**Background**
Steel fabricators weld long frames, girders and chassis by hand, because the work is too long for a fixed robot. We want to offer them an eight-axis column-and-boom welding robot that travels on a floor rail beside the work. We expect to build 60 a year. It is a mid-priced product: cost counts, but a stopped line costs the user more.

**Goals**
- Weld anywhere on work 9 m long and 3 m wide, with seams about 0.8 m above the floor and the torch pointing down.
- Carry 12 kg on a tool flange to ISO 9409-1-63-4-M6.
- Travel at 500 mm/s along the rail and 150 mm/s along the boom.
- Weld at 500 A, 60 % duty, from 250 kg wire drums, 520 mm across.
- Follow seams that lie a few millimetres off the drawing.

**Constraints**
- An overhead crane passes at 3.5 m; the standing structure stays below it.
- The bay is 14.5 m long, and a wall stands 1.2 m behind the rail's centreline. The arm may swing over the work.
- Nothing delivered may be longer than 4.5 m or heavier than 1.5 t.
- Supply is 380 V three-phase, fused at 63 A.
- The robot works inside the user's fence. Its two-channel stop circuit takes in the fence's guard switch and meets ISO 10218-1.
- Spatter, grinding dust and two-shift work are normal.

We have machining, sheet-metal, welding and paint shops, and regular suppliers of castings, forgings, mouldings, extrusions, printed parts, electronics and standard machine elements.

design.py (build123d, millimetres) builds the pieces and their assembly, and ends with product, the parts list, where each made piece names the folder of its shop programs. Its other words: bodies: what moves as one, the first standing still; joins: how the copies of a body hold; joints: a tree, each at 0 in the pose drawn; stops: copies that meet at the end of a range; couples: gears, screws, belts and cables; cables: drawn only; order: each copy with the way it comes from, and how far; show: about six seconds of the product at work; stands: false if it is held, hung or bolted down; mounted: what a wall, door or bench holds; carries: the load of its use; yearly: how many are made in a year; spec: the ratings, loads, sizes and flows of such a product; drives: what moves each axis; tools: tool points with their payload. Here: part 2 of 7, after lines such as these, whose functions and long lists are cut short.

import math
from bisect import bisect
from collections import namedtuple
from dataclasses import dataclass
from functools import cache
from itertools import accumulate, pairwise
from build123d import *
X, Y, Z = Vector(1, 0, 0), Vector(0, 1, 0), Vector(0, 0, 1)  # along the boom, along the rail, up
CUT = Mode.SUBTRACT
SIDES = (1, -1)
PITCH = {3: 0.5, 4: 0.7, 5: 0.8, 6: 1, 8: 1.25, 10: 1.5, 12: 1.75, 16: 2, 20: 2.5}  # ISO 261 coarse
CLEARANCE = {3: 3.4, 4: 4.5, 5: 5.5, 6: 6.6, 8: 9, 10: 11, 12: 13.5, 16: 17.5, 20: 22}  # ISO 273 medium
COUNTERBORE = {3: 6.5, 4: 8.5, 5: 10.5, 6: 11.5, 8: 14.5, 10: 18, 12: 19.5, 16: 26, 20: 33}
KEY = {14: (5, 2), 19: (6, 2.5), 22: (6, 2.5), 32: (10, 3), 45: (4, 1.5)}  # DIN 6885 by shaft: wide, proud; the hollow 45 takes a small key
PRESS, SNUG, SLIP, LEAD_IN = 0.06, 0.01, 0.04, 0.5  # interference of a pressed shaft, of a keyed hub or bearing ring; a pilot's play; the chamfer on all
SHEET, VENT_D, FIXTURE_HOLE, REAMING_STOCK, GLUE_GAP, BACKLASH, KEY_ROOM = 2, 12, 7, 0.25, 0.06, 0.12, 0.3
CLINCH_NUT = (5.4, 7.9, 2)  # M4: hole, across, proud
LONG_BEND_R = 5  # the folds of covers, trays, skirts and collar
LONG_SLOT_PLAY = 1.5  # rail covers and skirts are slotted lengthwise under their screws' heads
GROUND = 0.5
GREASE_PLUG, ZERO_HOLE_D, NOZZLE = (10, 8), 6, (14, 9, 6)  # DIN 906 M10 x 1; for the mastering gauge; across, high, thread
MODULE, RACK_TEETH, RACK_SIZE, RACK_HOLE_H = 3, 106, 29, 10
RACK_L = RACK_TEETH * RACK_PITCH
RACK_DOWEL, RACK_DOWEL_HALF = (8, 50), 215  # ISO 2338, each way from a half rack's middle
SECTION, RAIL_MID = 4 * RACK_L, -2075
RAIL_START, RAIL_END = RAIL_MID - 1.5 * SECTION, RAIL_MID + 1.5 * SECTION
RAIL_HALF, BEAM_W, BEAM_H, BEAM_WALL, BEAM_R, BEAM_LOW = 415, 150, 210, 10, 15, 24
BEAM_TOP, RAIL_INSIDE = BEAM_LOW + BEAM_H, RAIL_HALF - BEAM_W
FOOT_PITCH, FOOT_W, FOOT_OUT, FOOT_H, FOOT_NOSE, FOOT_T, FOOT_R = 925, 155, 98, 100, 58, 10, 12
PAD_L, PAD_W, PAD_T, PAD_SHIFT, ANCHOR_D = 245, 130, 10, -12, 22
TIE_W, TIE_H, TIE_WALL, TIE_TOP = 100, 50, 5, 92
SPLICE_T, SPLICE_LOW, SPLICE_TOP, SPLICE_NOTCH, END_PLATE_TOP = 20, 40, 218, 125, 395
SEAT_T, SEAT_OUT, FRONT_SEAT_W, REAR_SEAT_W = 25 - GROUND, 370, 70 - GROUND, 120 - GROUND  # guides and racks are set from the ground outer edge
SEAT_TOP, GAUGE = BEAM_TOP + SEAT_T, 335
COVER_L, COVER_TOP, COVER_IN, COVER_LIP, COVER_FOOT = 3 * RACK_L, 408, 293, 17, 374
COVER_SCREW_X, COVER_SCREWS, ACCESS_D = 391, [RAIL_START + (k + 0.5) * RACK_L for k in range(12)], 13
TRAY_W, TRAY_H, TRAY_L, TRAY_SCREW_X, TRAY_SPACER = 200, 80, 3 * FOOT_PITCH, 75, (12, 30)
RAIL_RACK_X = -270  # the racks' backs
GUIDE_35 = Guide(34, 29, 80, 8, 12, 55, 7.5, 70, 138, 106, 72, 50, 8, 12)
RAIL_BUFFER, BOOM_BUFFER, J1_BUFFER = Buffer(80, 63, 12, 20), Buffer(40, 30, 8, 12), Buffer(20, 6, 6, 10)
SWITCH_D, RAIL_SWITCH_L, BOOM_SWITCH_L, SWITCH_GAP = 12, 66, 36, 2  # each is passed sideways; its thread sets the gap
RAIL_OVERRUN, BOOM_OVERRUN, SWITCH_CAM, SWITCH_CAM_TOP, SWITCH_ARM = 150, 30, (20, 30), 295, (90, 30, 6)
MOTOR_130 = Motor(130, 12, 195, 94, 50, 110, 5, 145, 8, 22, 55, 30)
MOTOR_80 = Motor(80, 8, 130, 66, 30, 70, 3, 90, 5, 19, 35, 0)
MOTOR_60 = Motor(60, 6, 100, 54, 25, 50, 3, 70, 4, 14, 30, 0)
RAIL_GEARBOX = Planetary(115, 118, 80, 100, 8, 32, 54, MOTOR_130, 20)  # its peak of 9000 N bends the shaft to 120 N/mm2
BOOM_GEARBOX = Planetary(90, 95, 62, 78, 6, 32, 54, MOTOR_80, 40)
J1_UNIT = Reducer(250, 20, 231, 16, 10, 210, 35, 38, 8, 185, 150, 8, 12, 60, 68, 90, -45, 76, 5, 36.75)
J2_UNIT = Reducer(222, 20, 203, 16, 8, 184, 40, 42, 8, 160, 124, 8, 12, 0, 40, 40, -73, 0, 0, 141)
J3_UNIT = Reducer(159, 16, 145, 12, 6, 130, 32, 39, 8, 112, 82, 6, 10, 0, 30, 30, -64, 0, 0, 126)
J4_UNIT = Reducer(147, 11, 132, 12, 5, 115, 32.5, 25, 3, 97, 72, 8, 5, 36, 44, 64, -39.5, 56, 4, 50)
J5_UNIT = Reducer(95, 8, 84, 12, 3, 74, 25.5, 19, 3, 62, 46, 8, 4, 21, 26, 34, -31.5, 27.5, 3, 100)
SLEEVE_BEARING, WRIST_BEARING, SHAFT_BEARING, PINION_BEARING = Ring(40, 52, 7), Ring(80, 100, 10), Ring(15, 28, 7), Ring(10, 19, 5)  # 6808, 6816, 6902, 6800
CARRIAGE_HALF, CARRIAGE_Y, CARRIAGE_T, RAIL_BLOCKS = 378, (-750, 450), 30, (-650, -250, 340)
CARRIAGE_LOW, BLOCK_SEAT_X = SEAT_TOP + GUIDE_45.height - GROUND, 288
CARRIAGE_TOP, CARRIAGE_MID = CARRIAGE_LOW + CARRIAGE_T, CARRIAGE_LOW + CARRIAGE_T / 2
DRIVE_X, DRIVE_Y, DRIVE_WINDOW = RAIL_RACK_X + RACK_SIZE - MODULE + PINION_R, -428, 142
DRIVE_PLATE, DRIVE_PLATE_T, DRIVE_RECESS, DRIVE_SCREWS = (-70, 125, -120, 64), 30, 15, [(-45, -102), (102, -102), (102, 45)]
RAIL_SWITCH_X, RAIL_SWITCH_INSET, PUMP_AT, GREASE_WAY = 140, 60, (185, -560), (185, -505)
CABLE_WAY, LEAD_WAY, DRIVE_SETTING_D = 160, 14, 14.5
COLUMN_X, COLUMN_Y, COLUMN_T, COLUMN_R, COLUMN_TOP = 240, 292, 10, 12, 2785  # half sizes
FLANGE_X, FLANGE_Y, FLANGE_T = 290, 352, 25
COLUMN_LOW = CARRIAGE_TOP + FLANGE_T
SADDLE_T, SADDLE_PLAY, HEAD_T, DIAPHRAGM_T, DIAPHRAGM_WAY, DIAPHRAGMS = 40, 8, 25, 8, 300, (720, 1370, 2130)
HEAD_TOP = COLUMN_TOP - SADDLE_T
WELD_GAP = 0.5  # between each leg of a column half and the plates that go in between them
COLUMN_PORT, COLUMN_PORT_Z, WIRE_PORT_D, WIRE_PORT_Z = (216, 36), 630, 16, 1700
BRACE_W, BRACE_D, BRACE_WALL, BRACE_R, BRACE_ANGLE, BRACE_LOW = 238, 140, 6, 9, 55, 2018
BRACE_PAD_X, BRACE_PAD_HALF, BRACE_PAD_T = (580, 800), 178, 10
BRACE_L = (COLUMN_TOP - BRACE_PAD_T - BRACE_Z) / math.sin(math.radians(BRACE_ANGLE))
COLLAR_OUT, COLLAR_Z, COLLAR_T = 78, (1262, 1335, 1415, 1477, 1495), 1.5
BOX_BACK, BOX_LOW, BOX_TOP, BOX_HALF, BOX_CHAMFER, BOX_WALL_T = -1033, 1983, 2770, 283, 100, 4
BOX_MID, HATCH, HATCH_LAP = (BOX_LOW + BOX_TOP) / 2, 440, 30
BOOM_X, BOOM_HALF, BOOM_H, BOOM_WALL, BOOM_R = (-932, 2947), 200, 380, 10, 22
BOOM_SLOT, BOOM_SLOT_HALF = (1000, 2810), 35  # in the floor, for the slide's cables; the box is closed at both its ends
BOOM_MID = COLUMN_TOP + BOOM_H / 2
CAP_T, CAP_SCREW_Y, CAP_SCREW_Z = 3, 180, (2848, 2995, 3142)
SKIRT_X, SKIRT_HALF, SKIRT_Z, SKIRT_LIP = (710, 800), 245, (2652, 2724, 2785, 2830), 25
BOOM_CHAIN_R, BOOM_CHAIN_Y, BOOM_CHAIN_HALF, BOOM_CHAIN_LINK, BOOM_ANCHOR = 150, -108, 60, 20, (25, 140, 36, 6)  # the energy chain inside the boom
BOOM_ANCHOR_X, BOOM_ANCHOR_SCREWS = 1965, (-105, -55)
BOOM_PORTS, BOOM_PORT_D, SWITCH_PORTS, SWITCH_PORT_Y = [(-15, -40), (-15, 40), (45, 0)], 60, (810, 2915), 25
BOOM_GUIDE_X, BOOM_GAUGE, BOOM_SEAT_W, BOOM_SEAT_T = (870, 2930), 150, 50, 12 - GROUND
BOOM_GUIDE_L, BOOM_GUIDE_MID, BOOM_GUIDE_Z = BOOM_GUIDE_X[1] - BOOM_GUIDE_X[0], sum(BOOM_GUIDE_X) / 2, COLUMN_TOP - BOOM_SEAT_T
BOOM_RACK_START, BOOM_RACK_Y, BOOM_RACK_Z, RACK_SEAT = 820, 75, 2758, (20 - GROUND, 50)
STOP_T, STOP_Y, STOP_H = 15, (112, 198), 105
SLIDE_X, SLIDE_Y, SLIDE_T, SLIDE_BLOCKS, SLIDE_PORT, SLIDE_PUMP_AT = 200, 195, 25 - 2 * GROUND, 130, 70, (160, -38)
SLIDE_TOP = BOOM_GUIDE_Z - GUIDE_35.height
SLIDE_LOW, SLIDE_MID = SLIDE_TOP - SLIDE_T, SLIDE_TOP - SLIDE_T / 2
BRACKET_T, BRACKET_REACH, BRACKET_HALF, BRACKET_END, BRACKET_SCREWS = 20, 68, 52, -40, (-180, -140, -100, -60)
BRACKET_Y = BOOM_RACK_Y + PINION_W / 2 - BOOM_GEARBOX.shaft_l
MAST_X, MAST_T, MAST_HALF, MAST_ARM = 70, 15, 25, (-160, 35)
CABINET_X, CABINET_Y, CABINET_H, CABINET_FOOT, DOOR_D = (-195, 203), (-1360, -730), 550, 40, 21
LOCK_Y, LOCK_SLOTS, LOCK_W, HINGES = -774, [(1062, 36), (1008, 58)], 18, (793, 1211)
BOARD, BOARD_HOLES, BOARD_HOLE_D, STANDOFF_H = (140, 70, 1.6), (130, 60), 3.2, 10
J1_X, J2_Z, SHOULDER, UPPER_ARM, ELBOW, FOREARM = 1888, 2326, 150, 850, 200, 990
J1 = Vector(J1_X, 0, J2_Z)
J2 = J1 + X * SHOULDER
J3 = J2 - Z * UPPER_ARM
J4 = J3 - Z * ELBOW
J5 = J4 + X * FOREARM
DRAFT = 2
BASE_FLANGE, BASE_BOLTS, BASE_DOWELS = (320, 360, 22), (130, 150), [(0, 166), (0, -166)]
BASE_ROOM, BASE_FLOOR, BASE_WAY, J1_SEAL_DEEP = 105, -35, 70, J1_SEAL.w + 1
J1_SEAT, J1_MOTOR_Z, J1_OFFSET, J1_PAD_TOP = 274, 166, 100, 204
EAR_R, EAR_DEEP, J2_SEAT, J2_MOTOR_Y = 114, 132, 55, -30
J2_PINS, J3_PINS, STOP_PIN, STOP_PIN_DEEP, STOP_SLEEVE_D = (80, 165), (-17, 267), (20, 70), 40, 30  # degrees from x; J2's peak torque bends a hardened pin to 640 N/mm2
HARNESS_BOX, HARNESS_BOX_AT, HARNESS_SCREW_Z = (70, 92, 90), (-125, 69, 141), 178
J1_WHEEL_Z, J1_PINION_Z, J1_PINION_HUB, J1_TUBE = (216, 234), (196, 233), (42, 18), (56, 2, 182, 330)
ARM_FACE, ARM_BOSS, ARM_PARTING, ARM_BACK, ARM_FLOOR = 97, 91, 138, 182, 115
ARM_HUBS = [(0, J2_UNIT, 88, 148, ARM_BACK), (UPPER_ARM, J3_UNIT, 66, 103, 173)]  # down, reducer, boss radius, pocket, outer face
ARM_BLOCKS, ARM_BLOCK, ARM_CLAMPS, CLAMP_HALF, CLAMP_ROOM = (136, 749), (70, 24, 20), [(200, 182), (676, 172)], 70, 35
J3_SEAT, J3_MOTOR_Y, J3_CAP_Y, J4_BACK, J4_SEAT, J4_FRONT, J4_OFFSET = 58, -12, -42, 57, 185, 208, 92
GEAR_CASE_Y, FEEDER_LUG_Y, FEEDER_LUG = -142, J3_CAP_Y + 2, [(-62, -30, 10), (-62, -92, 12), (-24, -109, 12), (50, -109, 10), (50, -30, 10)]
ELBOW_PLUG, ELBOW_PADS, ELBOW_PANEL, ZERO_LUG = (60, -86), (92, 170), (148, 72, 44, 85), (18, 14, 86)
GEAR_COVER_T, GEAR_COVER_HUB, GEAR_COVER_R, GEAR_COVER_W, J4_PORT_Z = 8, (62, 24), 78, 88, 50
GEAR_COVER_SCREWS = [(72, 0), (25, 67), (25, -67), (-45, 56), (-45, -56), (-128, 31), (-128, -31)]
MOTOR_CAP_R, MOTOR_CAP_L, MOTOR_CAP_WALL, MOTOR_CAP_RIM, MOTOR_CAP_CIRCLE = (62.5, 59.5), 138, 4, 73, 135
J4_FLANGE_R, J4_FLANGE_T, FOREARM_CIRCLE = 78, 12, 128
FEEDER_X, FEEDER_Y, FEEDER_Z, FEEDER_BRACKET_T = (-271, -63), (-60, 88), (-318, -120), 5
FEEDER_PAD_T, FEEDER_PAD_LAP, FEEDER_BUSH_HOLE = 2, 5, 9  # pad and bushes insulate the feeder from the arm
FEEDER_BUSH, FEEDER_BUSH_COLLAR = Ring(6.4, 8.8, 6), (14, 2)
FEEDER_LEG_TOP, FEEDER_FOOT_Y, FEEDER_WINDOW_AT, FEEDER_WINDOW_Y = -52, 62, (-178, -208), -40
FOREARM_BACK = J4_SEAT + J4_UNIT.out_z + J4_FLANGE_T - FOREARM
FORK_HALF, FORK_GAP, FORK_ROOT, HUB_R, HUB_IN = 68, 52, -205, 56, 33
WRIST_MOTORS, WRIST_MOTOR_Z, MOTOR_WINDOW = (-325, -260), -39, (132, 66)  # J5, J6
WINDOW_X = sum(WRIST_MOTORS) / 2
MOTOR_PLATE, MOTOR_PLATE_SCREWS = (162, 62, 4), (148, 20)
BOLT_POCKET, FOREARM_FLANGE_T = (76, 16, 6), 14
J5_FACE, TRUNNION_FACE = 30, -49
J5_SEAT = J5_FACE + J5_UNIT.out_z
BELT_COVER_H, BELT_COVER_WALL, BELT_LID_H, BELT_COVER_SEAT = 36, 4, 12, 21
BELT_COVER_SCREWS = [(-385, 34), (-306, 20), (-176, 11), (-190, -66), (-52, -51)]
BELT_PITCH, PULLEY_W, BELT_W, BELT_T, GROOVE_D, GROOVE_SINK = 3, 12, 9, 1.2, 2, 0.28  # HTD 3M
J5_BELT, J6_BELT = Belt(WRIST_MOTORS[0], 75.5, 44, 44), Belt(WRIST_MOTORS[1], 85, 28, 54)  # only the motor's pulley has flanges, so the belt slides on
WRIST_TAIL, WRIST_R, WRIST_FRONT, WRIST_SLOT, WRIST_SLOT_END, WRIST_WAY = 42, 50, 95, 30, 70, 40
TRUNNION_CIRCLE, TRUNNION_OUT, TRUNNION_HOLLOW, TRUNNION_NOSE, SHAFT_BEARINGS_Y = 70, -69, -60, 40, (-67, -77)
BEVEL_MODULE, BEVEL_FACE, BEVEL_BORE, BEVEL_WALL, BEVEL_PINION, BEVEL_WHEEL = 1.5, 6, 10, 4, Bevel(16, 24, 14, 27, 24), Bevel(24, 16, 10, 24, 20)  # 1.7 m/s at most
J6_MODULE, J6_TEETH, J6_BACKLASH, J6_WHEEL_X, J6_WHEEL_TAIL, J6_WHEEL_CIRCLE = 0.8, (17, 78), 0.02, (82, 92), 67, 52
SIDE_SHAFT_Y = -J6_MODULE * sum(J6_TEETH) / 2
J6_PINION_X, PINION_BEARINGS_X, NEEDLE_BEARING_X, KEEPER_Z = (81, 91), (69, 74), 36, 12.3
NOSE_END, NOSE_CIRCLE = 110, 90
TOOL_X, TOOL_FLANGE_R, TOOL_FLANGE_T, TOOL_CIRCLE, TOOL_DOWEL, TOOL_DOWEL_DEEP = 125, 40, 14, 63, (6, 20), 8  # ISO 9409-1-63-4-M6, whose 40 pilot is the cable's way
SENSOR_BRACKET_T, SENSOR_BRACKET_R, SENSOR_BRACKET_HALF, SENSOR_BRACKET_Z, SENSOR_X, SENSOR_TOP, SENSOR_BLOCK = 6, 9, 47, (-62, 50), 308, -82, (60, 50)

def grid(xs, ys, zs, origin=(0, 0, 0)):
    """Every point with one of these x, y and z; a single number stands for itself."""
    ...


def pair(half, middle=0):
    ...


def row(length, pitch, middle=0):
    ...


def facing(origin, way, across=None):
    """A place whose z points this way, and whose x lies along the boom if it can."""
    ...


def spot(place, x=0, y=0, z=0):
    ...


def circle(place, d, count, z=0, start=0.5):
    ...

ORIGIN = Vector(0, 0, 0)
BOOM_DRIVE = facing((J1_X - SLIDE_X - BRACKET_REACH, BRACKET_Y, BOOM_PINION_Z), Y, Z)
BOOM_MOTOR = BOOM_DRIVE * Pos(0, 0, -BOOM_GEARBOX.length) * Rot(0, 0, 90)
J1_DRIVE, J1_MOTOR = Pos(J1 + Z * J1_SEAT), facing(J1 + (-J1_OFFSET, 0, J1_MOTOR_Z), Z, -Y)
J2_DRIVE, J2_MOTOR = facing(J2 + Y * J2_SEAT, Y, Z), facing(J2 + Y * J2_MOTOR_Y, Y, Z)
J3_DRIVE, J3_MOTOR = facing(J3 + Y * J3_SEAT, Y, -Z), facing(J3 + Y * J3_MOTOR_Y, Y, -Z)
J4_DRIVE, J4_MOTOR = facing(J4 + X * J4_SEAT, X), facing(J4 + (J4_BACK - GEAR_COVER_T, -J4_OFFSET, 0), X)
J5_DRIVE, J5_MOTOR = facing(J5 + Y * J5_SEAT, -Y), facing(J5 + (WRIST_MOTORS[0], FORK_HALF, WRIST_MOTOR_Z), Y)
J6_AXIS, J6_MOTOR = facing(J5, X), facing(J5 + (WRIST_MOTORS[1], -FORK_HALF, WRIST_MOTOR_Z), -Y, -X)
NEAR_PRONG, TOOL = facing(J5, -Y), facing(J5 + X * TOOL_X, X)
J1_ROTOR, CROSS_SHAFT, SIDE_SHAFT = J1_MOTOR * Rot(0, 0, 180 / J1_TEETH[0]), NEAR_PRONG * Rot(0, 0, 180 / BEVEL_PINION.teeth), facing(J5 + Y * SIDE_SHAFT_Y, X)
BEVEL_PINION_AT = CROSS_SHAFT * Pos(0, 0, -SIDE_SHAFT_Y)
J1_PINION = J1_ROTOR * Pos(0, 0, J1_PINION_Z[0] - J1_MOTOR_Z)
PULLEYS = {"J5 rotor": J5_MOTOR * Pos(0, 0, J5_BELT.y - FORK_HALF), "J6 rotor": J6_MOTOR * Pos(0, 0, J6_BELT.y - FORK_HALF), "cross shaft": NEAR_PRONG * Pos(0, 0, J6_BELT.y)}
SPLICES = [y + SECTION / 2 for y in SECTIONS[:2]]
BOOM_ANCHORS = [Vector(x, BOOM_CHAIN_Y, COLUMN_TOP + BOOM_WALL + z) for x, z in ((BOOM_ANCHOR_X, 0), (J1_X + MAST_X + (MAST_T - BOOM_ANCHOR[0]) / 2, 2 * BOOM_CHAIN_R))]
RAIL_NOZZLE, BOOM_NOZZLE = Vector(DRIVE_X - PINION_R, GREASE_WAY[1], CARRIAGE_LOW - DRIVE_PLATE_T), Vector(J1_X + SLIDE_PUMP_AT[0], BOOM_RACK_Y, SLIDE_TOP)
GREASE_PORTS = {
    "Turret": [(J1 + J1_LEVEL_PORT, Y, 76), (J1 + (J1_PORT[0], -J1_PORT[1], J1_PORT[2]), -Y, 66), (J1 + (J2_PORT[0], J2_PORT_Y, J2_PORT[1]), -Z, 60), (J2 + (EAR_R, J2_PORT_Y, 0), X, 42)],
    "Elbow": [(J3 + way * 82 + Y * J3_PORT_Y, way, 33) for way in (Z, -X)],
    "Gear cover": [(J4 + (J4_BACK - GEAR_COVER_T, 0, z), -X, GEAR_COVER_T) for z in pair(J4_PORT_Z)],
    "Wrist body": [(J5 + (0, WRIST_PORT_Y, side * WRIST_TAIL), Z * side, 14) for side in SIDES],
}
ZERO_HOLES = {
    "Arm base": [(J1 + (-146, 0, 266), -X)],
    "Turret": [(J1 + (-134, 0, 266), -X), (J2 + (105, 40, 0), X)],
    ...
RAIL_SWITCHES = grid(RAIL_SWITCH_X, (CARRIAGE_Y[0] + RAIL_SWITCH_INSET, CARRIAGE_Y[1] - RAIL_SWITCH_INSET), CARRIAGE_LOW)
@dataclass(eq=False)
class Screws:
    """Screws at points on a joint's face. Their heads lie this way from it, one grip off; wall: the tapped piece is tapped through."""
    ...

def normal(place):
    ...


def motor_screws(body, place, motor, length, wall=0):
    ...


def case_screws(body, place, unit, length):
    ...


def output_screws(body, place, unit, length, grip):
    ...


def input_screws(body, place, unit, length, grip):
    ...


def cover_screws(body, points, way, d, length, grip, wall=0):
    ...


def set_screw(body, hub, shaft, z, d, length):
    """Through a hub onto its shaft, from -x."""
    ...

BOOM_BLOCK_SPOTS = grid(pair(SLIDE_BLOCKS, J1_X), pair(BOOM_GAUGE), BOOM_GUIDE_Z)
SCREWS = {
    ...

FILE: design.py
    "door": cover_screws("door", grid(CABINET_X[1] + 11, CABINET_Y[0], [z for mid in HINGES for z in pair(12, mid)]), -Y, 4, 8, 4),
    "boom block": Screws("slide", [p for at in BOOM_BLOCK_SPOTS for p in grid(pair(GUIDE_35.along / 2), pair(GUIDE_35.across / 2), -GUIDE_35.height, at)], -Z, 8, 25, 15),
    "boom bracket": Screws("slide", grid(BRACKET_SCREWS, BRACKET_Y + BRACKET_T / 2, SLIDE_TOP, X * J1_X), -Z, 10, 30, 13),
    "boom gearbox": Screws("slide", circle(BOOM_DRIVE, BOOM_GEARBOX.circle, 4), Y, 6, 25, 13),
    "mast": Screws("slide", grid(J1_X + MAST_X + MAST_T / 2, pair(15), SLIDE_TOP), -Z, 8, 40, SLIDE_T),
    "mast anchor": Screws("slide", grid(J1_X + MAST_X + MAST_T / 2, BOOM_ANCHOR_SCREWS, BOOM_ANCHORS[1].Z), -Z, 6, 40, MAST_ARM[1], BOOM_ANCHOR[3]),
    "slide pump": Screws("slide", grid(J1_X, pair(62), SLIDE_TOP, (*SLIDE_PUMP_AT, 0)), Z, 6, 16, 4),
    "boom motor": motor_screws("slide", BOOM_MOTOR, MOTOR_80, 16),
    "arm base": Screws("slide", grid(pair(BASE_BOLTS[0], J1_X), pair(BASE_BOLTS[1]), SLIDE_LOW), -Z, 16, 40, BASE_FLANGE[2] - 2, SLIDE_T),
    "J1 output": output_screws("slide", J1_DRIVE, J1_UNIT, 40, SLIDE_LOW + BASE_FLOOR - spot(J1_DRIVE, z=J1_UNIT.out_z).Z),
    "J1 case": case_screws("turret", J1_DRIVE, J1_UNIT, 35),
    "J1 input": input_screws("J1 input", J1_DRIVE, J1_UNIT, 20, J1_SEAT + J1_UNIT.in_z - J1_WHEEL_Z[0]),
    "J1 pinion": set_screw("J1 rotor", J1_PINION, MOTOR_130.shaft, J1_PINION_HUB[1] / 2, 6, 10),
    "J1 motor": motor_screws("turret", J1_MOTOR, MOTOR_130, 25),
    "harness box": Screws("turret", grid(pair(HARNESS_BOX[0] / 2 - 10, HARNESS_BOX_AT[0]), HARNESS_BOX_AT[1], HARNESS_SCREW_Z, J1), Y, 5, 16, 4),
    "J2 case": case_screws("turret", J2_DRIVE, J2_UNIT, 35),
    "J2 motor": motor_screws("turret", J2_MOTOR, MOTOR_130, 25),
    "J2 output": output_screws("upper arm", J2_DRIVE, J2_UNIT, 35, ARM_FLOOR - ARM_FACE),
    "J3 output": output_screws("upper arm", J3_DRIVE, J3_UNIT, 30, ARM_FLOOR - ARM_FACE),
    "stop block": Screws("upper arm", grid(pair(16), ARM_BOSS, [-down for down in ARM_BLOCKS], J2), -Y, 6, 25, 13.5),
    "shoulder lid": cover_screws("upper arm", circle(facing(J2, Y), ARM_HUBS[0][3] + 14, 4, ARM_HUBS[0][4]), Y, 4, 8, SHEET),
    "elbow lid": cover_screws("upper arm", circle(facing(J3, Y), ARM_HUBS[1][3] + 14, 4, ARM_HUBS[1][4]), Y, 4, 8, SHEET),
    "clamp": cover_screws("upper arm", [p for down, y in ARM_CLAMPS for p in grid(pair(CLAMP_ROOM + 12), y, -down, J2)], Y, 4, 8, SHEET),
    "J3 case": case_screws("elbow", J3_DRIVE, J3_UNIT, 30),
    "J3 motor": motor_screws("elbow", J3_MOTOR, MOTOR_80, 16),
    "motor cap": Screws("elbow", circle(facing(J3, Y), MOTOR_CAP_CIRCLE, 6, J3_CAP_Y), -Y, 4, 12, 4),
    "elbow plug": Screws("elbow", [J3 + (ELBOW_PLUG[0], J3_CAP_Y - 3, ELBOW_PLUG[1])], -Y, 10, 12, 0, 30, "Button"),
    "J4 case": case_screws("elbow", J4_DRIVE, J4_UNIT, 20),
    "J4 input": input_screws("J4 input", J4_DRIVE, J4_UNIT, 10, 5),
    "J4 motor": motor_screws("elbow", J4_MOTOR, MOTOR_60, 12, GEAR_COVER_T),
    "gear cover": Screws("elbow", [J4 + (J4_BACK, y, z) for y, z in GEAR_COVER_SCREWS], -X, 4, 16, GEAR_COVER_T),
    "feeder bracket": Screws("elbow", [J3 + (x, FEEDER_LUG_Y, z) for x, z in ((-50, -82), (-28, -94))], -Y, 8, 20, FEEDER_BRACKET_T),
    "feeder": Screws("elbow", grid((-240, -125), (-10, 45), FEEDER_Z[1], J3), Z, 6, 20, FEEDER_PAD_T + FEEDER_BRACKET_T + FEEDER_BUSH_COLLAR[1]),
    "feeder rolls": Screws("elbow", grid(pair(58, FEEDER_WINDOW_AT[0]), FEEDER_WINDOW_Y, FEEDER_WINDOW_AT[1], J3), -Y, 4, 12, 6),
    "J4 output": output_screws("forearm", J4_DRIVE, J4_UNIT, 12, 6),
    "forearm": Screws("forearm", circle(facing(J5, X), FOREARM_CIRCLE, 8, FOREARM_BACK), X, 6, 25, FOREARM_FLANGE_T, J4_FLANGE_T),
    "J5 motor": motor_screws("forearm", J5_MOTOR, MOTOR_60, 10, MOTOR_PLATE[2]),
    "J6 motor": motor_screws("forearm", J6_MOTOR, MOTOR_60, 10, MOTOR_PLATE[2]),
    "J5 plate": Screws("forearm", grid(pair(MOTOR_PLATE_SCREWS[0] / 2, WINDOW_X), FORK_HALF, pair(MOTOR_PLATE_SCREWS[1] / 2, WRIST_MOTOR_Z), J5), Y, 4, 12, MOTOR_PLATE[2]),
    "J6 plate": Screws("forearm", grid(pair(MOTOR_PLATE_SCREWS[0] / 2, WINDOW_X), -FORK_HALF, pair(MOTOR_PLATE_SCREWS[1] / 2, WRIST_MOTOR_Z), J5), -Y, 4, 12, MOTOR_PLATE[2]),
    "J5 case": Screws("forearm", circle(J5_DRIVE, J5_UNIT.circle, J5_UNIT.count, J5_UNIT.flange), Y, 3, 16, J5_UNIT.flange, 8),
    "near belt cover": Screws("forearm", [J5 + (x, -FORK_HALF, z) for x, z in BELT_COVER_SCREWS], -Y, 4, 30, BELT_COVER_SEAT),
    "far belt cover": Screws("forearm", [J5 + (x, FORK_HALF, z) for x, z in BELT_COVER_SCREWS], Y, 4, 30, BELT_COVER_SEAT),
    "J5 input": input_screws("J5 input", J5_DRIVE, J5_UNIT, 10, J5_BELT.y + PULLEY_W - J5_SEAT + J5_UNIT.in_z),
    "J5 output": output_screws("wrist", J5_DRIVE, J5_UNIT, 12, 6),
    "trunnion": Screws("wrist", circle(NEAR_PRONG, TRUNNION_CIRCLE, 4, -TRUNNION_FACE), -Y, 4, 30, TRUNNION_FACE - TRUNNION_OUT),
    **{f"{body} pulley": set_screw(body, hub, MOTOR_60.shaft, PULLEY_W / 2, 4, length) for (body, hub), length in zip(PULLEYS.items(), (8, 4, 8))},
    "bevel pinion": set_screw("cross shaft", BEVEL_PINION_AT, BEVEL_BORE, BEVEL_PINION.screw_z, 4, BEVEL_WALL),
    "bevel wheel": set_screw("side shaft", SIDE_SHAFT, BEVEL_BORE, BEVEL_WHEEL.screw_z, 4, BEVEL_WALL),
    "bearing keeper": cover_screws("wrist", grid(PINION_BEARINGS_X[1] + PINION_BEARING.w, SIDE_SHAFT_Y, pair(KEEPER_Z), J5), X, 4, 8, 0),
    "wrist nose": Screws("wrist", circle(J6_AXIS, NOSE_CIRCLE, 6, WRIST_FRONT), X, 4, 25, NOSE_END - WRIST_FRONT),
    "J6 wheel": cover_screws("flange", circle(J6_AXIS, J6_WHEEL_CIRCLE, 8, J6_WHEEL_X[1]), -X, 3, 16, J6_WHEEL_X[1] - J6_WHEEL_X[0]),  # low heads, which pass the side shaft's bearing
    "torch": Screws("flange", circle(TOOL, TOOL_CIRCLE, 4), X, 6, 20, SENSOR_BRACKET_T + 6),
    "sensor": Screws("flange", grid(pair(16, SENSOR_X), 0, SENSOR_TOP, J5), Z, 6, 40, SENSOR_BRACKET_Z[0] + SENSOR_BRACKET_T - SENSOR_TOP),
}
STANDOFFS = [p - X * STANDOFF_H for p in SCREWS["board"].points]
FEEDER_BUSHES = [p + Z * (FEEDER_PAD_T + FEEDER_BRACKET_T) for p in SCREWS["feeder"].points]
J2_PIN_SPOTS = [J2 + Vector(ARM_BLOCKS[0], J2_SEAT).rotate(Axis.Y, -angle) for angle in J2_PINS]
J3_PIN_SPOTS = [J3 + Vector(UPPER_ARM - ARM_BLOCKS[1], J3_SEAT - 2).rotate(Axis.Y, -angle) for angle in J3_PINS]
TURRET_FIXTURE, TURRET_FIXTURE_DEEP = [circle(J1_DRIVE, J1_UNIT.circle, J1_UNIT.count, start=0)[k] for k in (2, 5, 11, 12)], 79  # holes for the mill's fixture
EAR_FIXTURE = [J1 + (x, J2_MOTOR_Y, z) for x, z in ((64, 108), (64, 170), (125, 170), (132, 140))]  # the same
ARM_FIXTURE = grid(pair(28), ARM_BOSS, [-down for down in ARM_BLOCKS], J2)  # the same, under the stop blocks
COLUMN_DOWELS, HEAD_DOWELS = grid(0, pair(322), CARRIAGE_TOP), grid(pair(190), 0, HEAD_TOP)
ARM_DOWELS = [Vector(J1_X + x, y, SLIDE_LOW) for x, y in BASE_DOWELS]
FOREARM_DOWELS = circle(facing(J5, X), FOREARM_CIRCLE, 2, FOREARM_BACK, 0)
RACK_DOWELS = grid(RAIL_RACK_X + RACK_HOLE_H, pair(RACK_DOWEL_HALF, RAIL_START + RACK_L / 4), SEAT_TOP)  # in the half rack on which the carriage brakes; the other racks are laid from it
SPLICE_DOWELS, STOP_DOWELS = grid(pair(192), SPLICES, 152), grid(0, ARM_BOSS, [-down for down in ARM_BLOCKS], J2)
BRACKET_DOWELS = grid(J1_X + sum(BRACKET_SCREWS) / 4, BRACKET_Y + BRACKET_T / 2, SLIDE_TOP)
TOOL_DOWELS, SENSOR_DOWELS = [TOOL.position + Z * TOOL_CIRCLE / 2], grid(SENSOR_X, pair(16), SENSOR_TOP, J5)
COLUMN_DOWEL, ARM_DOWEL, FOREARM_DOWEL, SPLICE_DOWEL, STOP_DOWEL, SENSOR_DOWEL = (12, 50), (10, 24), (6, 16), (16, 40), (12, 30), (5, 30)  # ISO 2338
DiamondPin = namedtuple("DiamondPin", "d shank head land tight play", defaults=[0.03, 0.05])  # in holes of d, the shank is so tight and the head has so much play
ARM_DIAMOND, FOREARM_DIAMOND, SENSOR_DIAMOND = DiamondPin(ARM_DOWEL[0], 15, 10, 2, 0.04), DiamondPin(FOREARM_DOWEL[0], 9, 6, 1.2), DiamondPin(SENSOR_DOWEL[0], 8, 3, 1)  # each is the mate of a round dowel, which enters first
TOOL_DIAMOND = DiamondPin(TOOL_DOWEL[0], TOOL_DOWEL_DEEP, TOOL_DOWEL[1] - TOOL_DOWEL_DEEP, 1.2)  # the mate of the tool flange's pilot


# ---- Features; each works on the part that is being built


def outline(corners):
    """A face through corners (u, v) or (u, v, radius)."""
    points, ends, edges = [Vector(c[0], c[1]) for c in corners], [], []
    for k, corner in enumerate(corners):
        at = points[k]
        back, on = (points[k - 1] - at).normalized(), (points[(k + 1) % len(points)] - at).normalized()
        radius, half = corner[2] if len(corner) > 2 else 0, math.radians(back.get_angle(on)) / 2
        reach = radius / math.tan(half)
        ends.append((at + back * reach, at + (back + on).normalized() * radius * (1 / math.sin(half) - 1) if radius else at, at + on * reach))
    for (start, middle, end), (following, *_) in zip(ends, ends[1:] + ends[:1]):
        if start != end:
            edges.append(Edge.make_three_point_arc(start, middle, end))
        if end != following:
            edges.append(Edge.make_line(end, following))
    return Face(Wire(edges))


def inset(corners, by):
    """The corners of a counter-clockwise outline, moved inward."""
    points, out = [Vector(c[0], c[1]) for c in corners], []
    for k, corner in enumerate(corners):
        before, after = Z.cross(points[k] - points[k - 1]).normalized(), Z.cross(points[(k + 1) % len(points)] - points[k]).normalized()
        at = points[k] + (before + after) * by / (1 + before.dot(after))
        out.append((at.X, at.Y, corner[2] - by * math.copysign(1, before.cross(after).Z)))
    return out


def oblong(w, h, r=0, at=(0, 0)):
    return [(at[0] + u * w / 2, at[1] + v * h / 2, r) for u, v in ((-1, -1), (1, -1), (1, 1), (-1, 1))]


def slab(corners, start, end, place=Location(), mode=Mode.ADD):
    extrude(place * Pos(0, 0, start) * outline(corners), amount=abs(end - start), dir=normal(place) * (end - start), mode=mode)


def drafted(corners, low, high, place, edge=0, draft=DRAFT):
    """A solid with draft both ways from the place's plane, and its outer edges rounded."""
    with BuildPart() as lump:
        for end in filter(None, (low, high)):
            loft([outline(corners), Pos(0, 0, end) * outline(inset(corners, abs(end) * math.tan(math.radians(draft))))], ruled=True)
        if edge:
            fillet([e for e in lump.edges() if any(end and abs(e.center().Z - end) < 1e-3 for end in (low, high))], edge)
    return place * lump.part


def block(xs, ys, zs, mode=Mode.ADD, r=0):
    slab(oblong(xs[1] - xs[0], ys[1] - ys[0], r, (sum(xs) / 2, sum(ys) / 2)), *zs, mode=mode)


def rod(d, start, end, place=Location()):
    return Solid.make_cylinder(d / 2, abs(end - start), Plane(place * Pos(0, 0, min(start, end))))


def rounds(steps, place=Location(), mode=Mode.ADD):
    """Steps (diameter, from, to) along the place's z."""
    for step in steps:
        add(rod(*step, place), mode=mode)

def bores(steps, place=Location()):
    rounds(steps, place, CUT)


def turned(profile, place=Location(), mode=Mode.ADD):
    """Corners (radius, along) turned about the place's z."""
    revolve(place * (Plane.XZ * outline(profile)), Axis(place.position, normal(place)), mode=mode)


def lead_in(part, *edges):
    """Chamfers the round edges (diameter, z)."""
    chamfer([e for e in part.edges().filter_by(GeomType.CIRCLE) if any(abs(2 * e.radius - d) < 0.1 and (e.arc_center - Z * z).length < 0.01 for d, z in edges)], LEAD_IN)


def mouth(d, at, inward, place):
    """The lead-in of a bore in a housing."""
    turned([(0, at - inward), (d / 2 + LEAD_IN + 1, at - inward), (d / 2 - 1, at + inward * (LEAD_IN + 1)), (0, at + inward * (LEAD_IN + 1))], place, CUT)


def drill(part, piece, points, way, steps):
    """Stepped holes at those of the product's points that fall on the piece's first copy."""
    back, room = COPIES[piece][0].place.inverse(), part.part.bounding_box(optimal=False)
    places = [back * facing(point, way) for point in points]
    places = [p for p in places if all(low - 0.1 <= v <= high + 0.1 for low, v, high in zip(room.min, p.position, room.max))]
    for step in steps:
        add([rod(*step, place) for place in places], mode=CUT, clean=False)


def tapped(part, piece, *joints):
    for s in (SCREWS[name] for name in joints):
        pitch = PITCH[s.d]
        deep = math.ceil(s.length - s.grip + 1.5 * pitch)
        drill(part, piece, s.points, s.way, [(s.d, 0, -s.wall)] if s.wall else [(s.d, 0, -deep), (s.d - pitch, 0, -deep - 2 * pitch)])


def clinched(part, piece, joint):
    """Holes in thin sheet for press-in nuts."""
    drill(part, piece, SCREWS[joint].points, SCREWS[joint].way, [(CLINCH_NUT[0], 0, -SHEET)])


def reamed(part, piece, points, way, d, deep):
    """Blind holes for dowels."""
    drill(part, piece, points, way, [(d, 0, -deep), (d - REAMING_STOCK, 0, -deep - 1)])


def service_holes(part, piece):
    """Its grease ports and its holes for the mastering gauge."""
    d, long = GREASE_PLUG
    for at, way, deep in GREASE_PORTS.get(piece, []):
        drill(part, piece, [at], way, [(d, 2, -long - 3), (d - 1, 0, -deep)])
    for floor, way in ZERO_HOLES.get(piece, []):
        drill(part, piece, [floor], way, [(ZERO_HOLE_D, 0, 30)])


def cleared(part, piece, *joints, sunk=0):
    """Clearance holes; sunk: counterbores up to so far from the joint's face."""
    for s in (SCREWS[name] for name in joints):
        drill(part, piece, s.points, s.way, [(CLEARANCE[s.d], 0, s.grip)] + [(COUNTERBORE[s.d], s.grip, sunk)] * bool(sunk))


def slotted(piece, joint, along, play):
    s, back = SCREWS[joint], COPIES[piece][0].place.inverse()
    for point in s.points:
        slab(oblong(CLEARANCE[s.d] + play, CLEARANCE[s.d], CLEARANCE[s.d] / 2), 0, s.grip, back * facing(point, s.way, along), CUT)


def folded(profile, spans, t, r=None, place=Location()):
    """Sheet bent along lines parallel to the place's z. It lies to the left of the profile; spans: from and to along z, for all corners or for each."""
    r, points = r or t, [Vector(*p) for p in profile]
    spans = spans if isinstance(spans, list) else [spans] * len(points)
    ways = [(b - a).normalized() for a, b in zip(points, points[1:])]
    lumps, start = [], points[0]
    for k, way in enumerate(ways):
        left, end = Z.cross(way), points[k + 1]
        if k + 1 < len(ways):
            turn = math.atan2(way.cross(ways[k + 1]).Z, way.dot(ways[k + 1]))
            radius = r + t if turn > 0 else -r
            setback = radius * math.tan(turn / 2)
            end = end - way * setback
            edge = Face(Wire.make_polygon([end + Z * spans[k + 1][0], end + Z * spans[k + 1][1], end + left * t + Z * spans[k + 1][1], end + left * t + Z * spans[k + 1][0]]))
            lumps.append(Solid.revolve(edge, abs(math.degrees(turn)), Axis(end + left * radius, Z * turn)))
        stations = [(start, spans[k]), *[(start + way * 0.5, spans[k]), (end - way * 0.5, spans[k + 1])] * (spans[k] != spans[k + 1]), (end, spans[k + 1])]
        leg = Face(Wire.make_polygon([at + Z * span[0] for at, span in stations] + [at + Z * span[1] for at, span in stations[::-1]]))
        lumps.append(Solid.extrude(leg, left * t))
        if k + 1 < len(ways):
            start = points[k + 1] + ways[k + 1] * setback
    add([place * lump for lump in lumps])


def box_tube(w, h, wall, r, start, end, place=Location()):
    slab(oblong(w, h, r), start, end, place)
    slab(oblong(w - 2 * wall, h - 2 * wall, r - wall), start, end, place, CUT)


def keyway(shaft, start, end, mode=CUT):
    wide, proud = KEY[shaft]
    block((0, shaft / 2 + proud + KEY_ROOM * (mode == CUT)), pair(wide / 2), (start, end), mode)


def clip_groove(clip, end):
    turned(oblong(clip.shaft, clip.slot, 0, ((clip.groove + clip.shaft) / 2, end - clip.slot / 2)), mode=CUT)


def flank(module, teeth, backlash):
    """Radii and half angles up the flank of a 20 degree involute tooth."""
    pitch, base = module * teeth / 2, module * teeth / 2 * math.cos(math.radians(20))
    involute = lambda r: math.tan(a := math.acos(min(base / r, 1))) - a
    root, tip = pitch - 1.25 * module, pitch + module
    low = max(base, root + 0.25 * module)
    radii = [root, low, (2 * low + pitch) / 3, pitch, (pitch + tip) / 2, tip]
    return [(r, (math.pi * module / 2 - backlash) / (2 * pitch) + involute(pitch) - involute(r)) for r in radii]


def spur(module, teeth, start, end, backlash=BACKLASH):
    side, edges = flank(module, teeth, backlash), []
    at = lambda r, a: Vector(r * math.cos(a), r * math.sin(a), start)
    for k in range(teeth):
        middle = math.tau * k / teeth
        up, down = ([at(r, middle + s * a) for r, a in side] for s in (-1, 1))
        for p in (up, down):
            edges += [Edge.make_line(*p[:2]), Edge.make_three_point_arc(*p[1:4]), Edge.make_three_point_arc(*p[3:])]
        edges += [Edge.make_line(up[-1], down[-1]), Edge.make_line(down[0], at(side[0][0], middle + math.tau / teeth - side[0][1]))]
    extrude(Face(Wire.combine(edges)[0]), amount=end - start, dir=Z)


def section(x, y0, y1, z0, z1, fullness, parting):
    """A rounded outline across x, widest at the parting and drafted from it."""
    y, half, edges = (y0 + y1) / 2, (y1 - y0) / 2, []
    for high in (z1 - parting, z0 - parting):
        lean = min(math.tan(math.radians(DRAFT)) * abs(high), 0.6 * half)
        turns = [k * math.pi / 400 for k in range(401)]
        rise = [abs(math.sin(t)) ** (2 / fullness) if 0 < k < 400 else 0 for k, t in enumerate(turns)]
        fine = [Vector(x, y + (half - lean * r) * math.copysign(abs(math.cos(t)) ** (2 / fullness), math.cos(t)), parting + high * r) for t, r in zip(turns, rise)]
        run = [0, *accumulate((b - a).length for a, b in zip(fine, fine[1:]))]
        spots = [(bisect(run, s := run[-1] * k / 12) - 1, s) for k in range(1, 12)]
        points = [fine[0], *(fine[i] + (fine[i + 1] - fine[i]) * ((s - run[i]) / (run[i + 1] - run[i])) for i, s in spots), fine[-1]]
        ways = [Vector(0, -lean, way * high).normalized() * (run[-1] / 12) for way in (1, -1)]
        edges.append(Edge.make_spline(points, ways, parameters=list(range(13)), scale=False))
    return Wire(edges)


def round_end(first, depth):
    """Rows that close a link with a half round."""
    x, y0, y1, z0, z1 = first
    thin = lambda f: (z1 - z0) * 0.65 * (1 - f) ** 4
    return [(x + depth * (1 - math.sqrt(1 - f * f)), y0 * f, y1 * f, z0 + thin(f), z1 - thin(f)) for f in (0.12, 0.2, 0.3, 0.4, 0.5, 0.6, 0.7, 0.8, 0.87, 0.93, 0.97, 0.99, 1)]


def flowing(rows, fullness, parting, count):
    """A link that hangs from its joint, lofted through rows (down, back, front, near, far) respaced to even steps."""
    steps = [math.hypot(b[0] - a[0], max(abs(v - u) for u, v in zip(a[1:], b[1:]))) for a, b in zip(rows, rows[1:])]
    rates = [[(v - u) / h for u, v in zip(a, b)] for a, b, h in zip(rows, rows[1:], steps)]
    slopes = [rates[0], *([2 * p * q / (p + q) if p * q > 0 else 0 for p, q in zip(a, b)] for a, b in zip(rates, rates[1:])), rates[-1]]
    hanging, wires = Plane(ORIGIN, x_dir=-Z, z_dir=Y), []
    for i in range(count):
        s, k = i * sum(steps) / (count - 1), 0
        while k < len(steps) - 1 and s > steps[k]:
            s, k = s - steps[k], k + 1
        t, h = s / steps[k], steps[k]
        down, back, front, near, far = ((1 + 2 * t) * (1 - t) ** 2 * a + t * (1 - t) ** 2 * h * p + t * t * (3 - 2 * t) * b + t * t * (t - 1) * h * q for a, b, p, q in zip(rows[k], rows[k + 1], slopes[k], slopes[k + 1]))
        wires.append(hanging * section(down, -front, -back, near, far, fullness, parting))
    return Solid.make_loft(wires)


FRONT, SIDE = Location(Plane.XZ), Location(Plane.YZ)  # sketches in (x, z) drawn toward -y, and in (y, z) drawn toward +x


# ---- Rail


def make_rail_beam():
    with BuildPart() as beam:
        box_tube(BEAM_W, BEAM_H, BEAM_WALL, BEAM_R, *pair(SECTION / 2), FRONT)
        with Locations(*grid(COVER_SCREW_X - RAIL_HALF + BEAM_W / 2, row(SECTION + 1, RACK_L), BEAM_H / 2)):
            Hole(SCREWS["rail cover"].d / 2, BEAM_WALL)
    return beam.part


def guide_seat(piece, w, *joints):
    with BuildPart() as seat:
        block(pair(w / 2), pair(SECTION / 2), (0, SEAT_T))
        tapped(seat, piece, *joints)
    return seat.part


def make_front_guide_seat():
    return guide_seat("Front guide seat", FRONT_SEAT_W, "rail guide")


def make_rear_guide_seat():
    with BuildPart() as seat:
        add(guide_seat("Rear guide seat", REAR_SEAT_W, "rail guide", "rail rack"))
        drill(seat, "Rear guide seat", RACK_DOWELS, Z, [(RACK_DOWEL[0], 0, -SEAT_T)])
    return seat.part


def make_cross_tie():
    with BuildPart() as tie:
        box_tube(TIE_W, TIE_H, TIE_WALL, 2 * TIE_WALL, *pair(RAIL_INSIDE), SIDE)
        with Locations(*grid(pair(TRAY_SCREW_X), 0, TIE_H / 2)):
            Hole(SCREWS["tray"].d / 2, TIE_WALL)
    return tie.part


def splice_plate(plate, piece):
    """Spans the beams at a section's end, notched for the cable chain; the dowel holes are reamed with both sections lined up."""
    half = [(RAIL_INSIDE, SPLICE_LOW), (RAIL_INSIDE, SPLICE_TOP), (SPLICE_NOTCH, SPLICE_TOP, 10), (SPLICE_NOTCH, TIE_TOP - 2, 10)]
    slab(half + [(-c[0], *c[1:]) for c in half[::-1]], 0, SPLICE_T)
    drill(plate, piece, SPLICE_DOWELS, Y, [(SPLICE_DOWEL[0], *pair(SPLICE_T))])


def make_tapped_splice_plate():
    with BuildPart() as plate:
        splice_plate(plate, "Tapped splice plate")
        tapped(plate, "Tapped splice plate", "splice")
    return plate.part


def make_splice_plate():
    with BuildPart() as plate:
        splice_plate(plate, "Splice plate")
        cleared(plate, "Splice plate", "splice")
    return plate.part


def make_rail_end_plate():
    half = [(RAIL_INSIDE, SPLICE_LOW), (RAIL_INSIDE, SPLICE_TOP), (RAIL_INSIDE - 45, SPLICE_TOP, 10), (RAIL_INSIDE - 85, END_PLATE_TOP, 10)]
    with BuildPart() as plate:
        slab(half + [(-c[0], *c[1:]) for c in half[::-1]], 0, SPLICE_T)
        with Locations((0, CARRIAGE_MID)):
            Hole(RAIL_BUFFER.stud / 2)
        tapped(plate, "Rail end plate", "stop station")
    return plate.part


def make_switch_cam():
    with BuildPart() as cam:
        slab(oblong(*SWITCH_CAM), 0, RAIL_BUFFER.h + RAIL_SWITCH_INSET + RAIL_OVERRUN)
    return cam.part


def make_beam_cap():
    with BuildPart() as cap:
        slab(oblong(BEAM_W, BEAM_H, BEAM_R), 0, CAP_T)
    return cap.part


def make_foot():
    half, high = FOOT_W / 2, FOOT_H
    with BuildPart() as foot:
        folded([(-half, high), (-half, 0), (half, 0), (half, high)], (0, FOOT_OUT), FOOT_T, FOOT_R, SIDE)
        slab([(0, 0), (FOOT_OUT, 0), (FOOT_OUT, FOOT_NOSE, 2 * FOOT_R), (6, high), (0, high)], -half, half, FRONT, Mode.INTERSECT)
        with Locations((FOOT_OUT / 2, 0)):
            Hole(ANCHOR_D / 2)
    return foot.part


def make_floor_pad():
    with BuildPart() as pad:
        block((PAD_SHIFT, PAD_SHIFT + PAD_W), pair(PAD_L / 2), (0, PAD_T), r=3)
        with Locations((FOOT_OUT / 2, 0)):
            Hole(ANCHOR_D / 2)
    return pad.part


def make_rail_cover():
    high, wide = COVER_TOP - BEAM_TOP, RAIL_HALF - COVER_IN
    with BuildPart() as cover:
        folded([(COVER_FOOT - RAIL_HALF, 0), (0, 0), (0, high), (-wide, high), (-wide, high - COVER_LIP)], pair(COVER_L / 2 - 0.5), SHEET, LONG_BEND_R, FRONT)
        slotted("Rail cover", "rail cover", Y, LONG_SLOT_PLAY)
        drill(cover, "Rail cover", SCREWS["rail cover"].points, Z, [(ACCESS_D, high - SHEET, high)])  # for the driver
    return cover.part


def make_chain_tray():
    with BuildPart() as tray:
        folded([(-TRAY_W / 2, TRAY_H), (-TRAY_W / 2, 0), (TRAY_W / 2, 0), (TRAY_W / 2, TRAY_H)], pair(TRAY_L / 2 - 1), SHEET, LONG_BEND_R, FRONT)
        cleared(tray, "Chain tray", "tray")
    return tray.part


# ---- Carriage and column


def make_carriage_plate():
    with BuildPart() as plate:
        block(pair(CARRIAGE_HALF), CARRIAGE_Y, (0, CARRIAGE_T), r=15)
        for side in SIDES:
            block(sorted((side * BLOCK_SEAT_X, side * CARRIAGE_HALF)), CARRIAGE_Y, (0, GROUND), CUT)
        slab(oblong(DRIVE_WINDOW, DRIVE_WINDOW, 15, (DRIVE_X, DRIVE_Y)), 0, CARRIAGE_T, mode=CUT)
        Hole(CABLE_WAY / 2)
        cleared(plate, "Carriage plate", "rail block")
        drill(plate, "Carriage plate", SCREWS["drive plate"].points, Z, [(DRIVE_SETTING_D, 0, CARRIAGE_T)])  # oversize, to set the backlash
        tapped(plate, "Carriage plate", "column foot", "post", "pump", "moving anchor")
        drill(plate, "Carriage plate", RAIL_SWITCHES, Z, [(SWITCH_D, 0, CARRIAGE_T)])
        bores([(LEAD_WAY, 0, CARRIAGE_T)], Pos(*GREASE_WAY))
        drill(plate, "Carriage plate", COLUMN_DOWELS, Z, [(COLUMN_DOWEL[0], 0, -CARRIAGE_T)])
    return plate.part


def make_drive_plate():
    with BuildPart() as plate:
        block(DRIVE_PLATE[:2], DRIVE_PLATE[2:], (0, DRIVE_PLATE_T), r=10)
        Hole(RAIL_GEARBOX.pilot / 2)  # H7: the gearbox's pilot carries the tooth force; the whole plate is shifted to set the backlash
        bores([(RAIL_GEARBOX.d + 2, DRIVE_PLATE_T - DRIVE_RECESS, DRIVE_PLATE_T)])
        mouth(RAIL_GEARBOX.pilot, DRIVE_PLATE_T - DRIVE_RECESS, -1, Location())
        drill(plate, "Drive plate", [RAIL_NOZZLE], Z, [(NOZZLE[2], 0, DRIVE_PLATE_T)])
        cleared(plate, "Drive plate", "rail gearbox")
        tapped(plate, "Drive plate", "drive plate")
    return plate.part


def make_column_foot():
    with BuildPart() as plate:
        block(pair(FLANGE_X), pair(FLANGE_Y), (0, FLANGE_T), r=20)
        Hole(DIAPHRAGM_WAY / 2)
        cleared(plate, "Column foot", "column foot")
        drill(plate, "Column foot", COLUMN_DOWELS, Z, [(COLUMN_DOWEL[0], 0, FLANGE_T)])
    return plate.part


def column_half(side):
    folded([(side * x, side * y) for x, y in ((COLUMN_X, 0), (COLUMN_X, COLUMN_Y), (-COLUMN_X, COLUMN_Y), (-COLUMN_X, 0))], (0, COLUMN_TOP - COLUMN_LOW - 1), COLUMN_T, COLUMN_R)


def make_near_column_half():
    with BuildPart() as half:
        column_half(-1)
        slab(oblong(*COLUMN_PORT, 15, (0, COLUMN_PORT_Z - COLUMN_LOW)), 0, COLUMN_Y, FRONT, CUT)
        tapped(half, "Near column half", "front collar", "rear collar", "near collar", "rear box", "platform", "earth")
    return half.part


def make_far_column_half():
    with BuildPart() as half:
        column_half(1)
        bores([(WIRE_PORT_D, 0, COLUMN_Y)], facing(Z * (WIRE_PORT_Z - COLUMN_LOW), Y))
        tapped(half, "Far column half", "front collar", "rear collar", "far collar", "rear box", "shelf")
    return half.part


def column_plate(t):
    block(pair(COLUMN_X - COLUMN_T - WELD_GAP), pair(COLUMN_Y - COLUMN_T), (0, t), r=COLUMN_R + 8)
    Hole(DIAPHRAGM_WAY / 2)


def make_diaphragm():
    with BuildPart() as plate:
        column_plate(DIAPHRAGM_T)
    return plate.part


def make_column_head():
    with BuildPart() as plate:
        column_plate(HEAD_T)
        tapped(plate, "Column head", "column head")
        drill(plate, "Column head", HEAD_DOWELS, Z, [(COLUMN_DOWEL[0], 0, -HEAD_T)])
    return plate.part


def make_brace():
    """Along x from the column's face to its pad, with a mitre at each end."""
    a, half = math.radians(BRACE_ANGLE), BRACE_D / 2
    with BuildPart() as brace:
        box_tube(BRACE_W, BRACE_D, BRACE_WALL, BRACE_R, -BRACE_D, BRACE_L + BRACE_D, SIDE)
        slab([(-half * math.tan(a), -half), (BRACE_L + half / math.tan(a), -half), (BRACE_L - half / math.tan(a), half), (half * math.tan(a), half)], *pair(BRACE_W), FRONT, Mode.INTERSECT)
    return brace.part


def make_brace_pad():
    with BuildPart() as pad:
        block(pair((BRACE_PAD_X[1] - BRACE_PAD_X[0]) / 2), pair(BRACE_PAD_HALF), (0, BRACE_PAD_T), r=10)
        Hole(VENT_D / 2)
        cleared(pad, "Brace pad", "brace")
    return pad.part


def collar_panel(piece, joint, half):
    """Across x, standing out toward -y; its mitred ends meet the next panels."""
    low, waist, shoulder, neck, top = (z - COLLAR_Z[0] for z in COLLAR_Z)
    profile = [(COLLAR_T, top), (COLLAR_T, neck), (COLLAR_OUT, shoulder), (COLLAR_OUT, waist), (COLLAR_T + 0.5, low)]
    with BuildPart() as panel:
        folded([(-out, z) for out, z in profile], [pair(half + out - COLLAR_T - (2.6 if out == COLLAR_OUT else 0.5)) for out, _ in profile], COLLAR_T, LONG_BEND_R, SIDE)
        cleared(panel, piece, joint)
    return panel.part


def make_long_collar_panel():
    return collar_panel("Long collar panel", "front collar", COLUMN_Y)


def make_short_collar_panel():
    return collar_panel("Short collar panel", "near collar", COLUMN_X)


def rear_box_outline(less=0):
    back, high, c = BOX_BACK + COLUMN_X + less, (BOX_TOP - BOX_LOW) / 2 - less, BOX_CHAMFER
    return [(0, high), (back + c, high), (back, high - c), (back, c - high), (back + c, -high), (0, -high)]


def make_rear_box_side():
    with BuildPart() as side:
        slab(rear_box_outline(), 0, SHEET)
    return side.part


def make_rear_box_wrapper():
    with BuildPart() as wrapper:
        folded(rear_box_outline(), pair(BOX_HALF - SHEET), SHEET, place=FRONT)
        slab(oblong(HATCH, HATCH, 20), 0, BOX_BACK, SIDE, CUT)
        clinched(wrapper, "Rear box wrapper", "hatch")
    return wrapper.part


def make_rear_box_wall():
    with BuildPart() as wall:
        slab(oblong(2 * (BOX_HALF - SHEET), BOX_TOP - BOX_LOW - 2 * SHEET), 0, BOX_WALL_T)
        cleared(wall, "Rear box wall", "rear box")
    return wall.part


def make_hatch():
    with BuildPart() as hatch:
        slab(oblong(HATCH + 2 * HATCH_LAP, HATCH + 2 * HATCH_LAP, 10), 0, SHEET)
        cleared(hatch, "Hatch", "hatch")
    return hatch.part


# ---- Boom and slide


def make_boom():
    """The length over column and brace."""
    with BuildPart() as boom:
        box_tube(2 * BOOM_HALF, BOOM_H, BOOM_WALL, BOOM_R, BOOM_X[0], BOOM_SLOT[0], SIDE)
        drill(boom, "Boom", [Vector(x, y, COLUMN_TOP) for x, y in BOOM_PORTS], Z, [(BOOM_PORT_D, 0, BOOM_WALL)])
        drill(boom, "Boom", grid(SWITCH_PORTS, SWITCH_PORT_Y, COLUMN_TOP), Z, [(LEAD_WAY, 0, BOOM_WALL)])
        tapped(boom, "Boom", "brace", "near skirt", "far skirt")
    return boom.part


def boom_half(side):
    """The slotted length is folded in two halves, butt-welded on and dressed flush"""
    high, (start, end) = BOOM_H / 2, BOOM_SLOT
    folded([(side * y, side * z) for y, z in ((0, -high), (BOOM_HALF, -high), (BOOM_HALF, high), (0, high))], (start, BOOM_X[1]), BOOM_WALL, BOOM_R - BOOM_WALL, SIDE)
    block((start - 2 * BOOM_SLOT_HALF, end), pair(BOOM_SLOT_HALF), (-high, 0), CUT, BOOM_SLOT_HALF - 5)


def make_near_boom_half():
    with BuildPart() as half:
        boom_half(-1)
        tapped(half, "Near boom half", "near skirt")
        cleared(half, "Near boom half", "boom anchor")
    return half.part


def make_far_boom_half():
    with BuildPart() as half:
        boom_half(1)
        tapped(half, "Far boom half", "far skirt")
        drill(half, "Far boom half", grid(SWITCH_PORTS, SWITCH_PORT_Y, COLUMN_TOP), Z, [(LEAD_WAY, 0, BOOM_WALL)])
    return half.part


def make_saddle():
    with BuildPart() as saddle:
        block(pair(COLUMN_X - COLUMN_T - SADDLE_PLAY), pair(COLUMN_Y - COLUMN_T - SADDLE_PLAY), (0, SADDLE_T), r=20)
        Hole(CABLE_WAY / 2)
        cleared(saddle, "Saddle", "column head", sunk=SADDLE_T)
        drill(saddle, "Saddle", HEAD_DOWELS, Z, [(COLUMN_DOWEL[0], 0, SADDLE_T)])
    return saddle.part


def make_boom_end_frame():
    with BuildPart() as frame:
        slab(oblong(2 * (BOOM_HALF - BOOM_WALL), BOOM_H - 2 * BOOM_WALL, BOOM_R - BOOM_WALL + 1), 0, DIAPHRAGM_T)
        Hole(CABLE_WAY * 0.75)
        tapped(frame, "Boom end frame", "front cap")
    return frame.part


def make_boom_guide_seat():
    with BuildPart() as seat:
        block(pair(BOOM_GUIDE_L / 2), pair(BOOM_SEAT_W / 2), (0, BOOM_SEAT_T))
        tapped(seat, "Boom guide seat", "boom guide")
    return seat.part


def make_boom_rack_seat():
    with BuildPart() as seat:
        block(pair(RACK_L), (0, RACK_SEAT[0]), (-RACK_SEAT[1], 0))
        tapped(seat, "Boom rack seat", "boom rack")
    return seat.part


def make_boom_stop():
    with BuildPart() as stop:
        block([y - BOOM_GAUGE for y in STOP_Y], (-STOP_H, 0), (0, STOP_T))
        with Locations((0, SLIDE_MID - COLUMN_TOP)):
            Hole(BOOM_BUFFER.stud / 2)
    return stop.part


def make_switch_arm():
    """From a stop's inner face along the slide's edge."""
    long, high, t = SWITCH_ARM
    with BuildPart() as arm:
        block((-STOP_T, long - STOP_T), pair(high / 2), pair(t / 2))
        bores([(SWITCH_D, *pair(t / 2))], Pos(BOOM_BUFFER.h + BOOM_OVERRUN, 0))
    return arm.part


def make_front_boom_cap():
    low, top = SKIRT_Z[3] + 0.5 - BOOM_MID, BOOM_H / 2
    with BuildPart() as cap:
        slab([(-BOOM_HALF, low), (BOOM_HALF, low), (BOOM_HALF, top, BOOM_R), (-BOOM_HALF, top, BOOM_R)], 0, CAP_T)
        cleared(cap, "Front boom cap", "front cap")
    return cap.part


def make_rear_boom_cap():
    with BuildPart() as cap:
        slab(oblong(2 * BOOM_HALF, BOOM_H, BOOM_R), 0, CAP_T)
        cleared(cap, "Rear boom cap", "rear cap")
    return cap.part


def skirt_outline():
    """The far skirt's outside in (y, z), from the boom's underside."""
    low, knee, neck, top = (z - COLUMN_TOP for z in SKIRT_Z)
    return [(SKIRT_HALF, low), (SKIRT_HALF, knee), (BOOM_HALF + SHEET, neck), (BOOM_HALF + SHEET, top)]
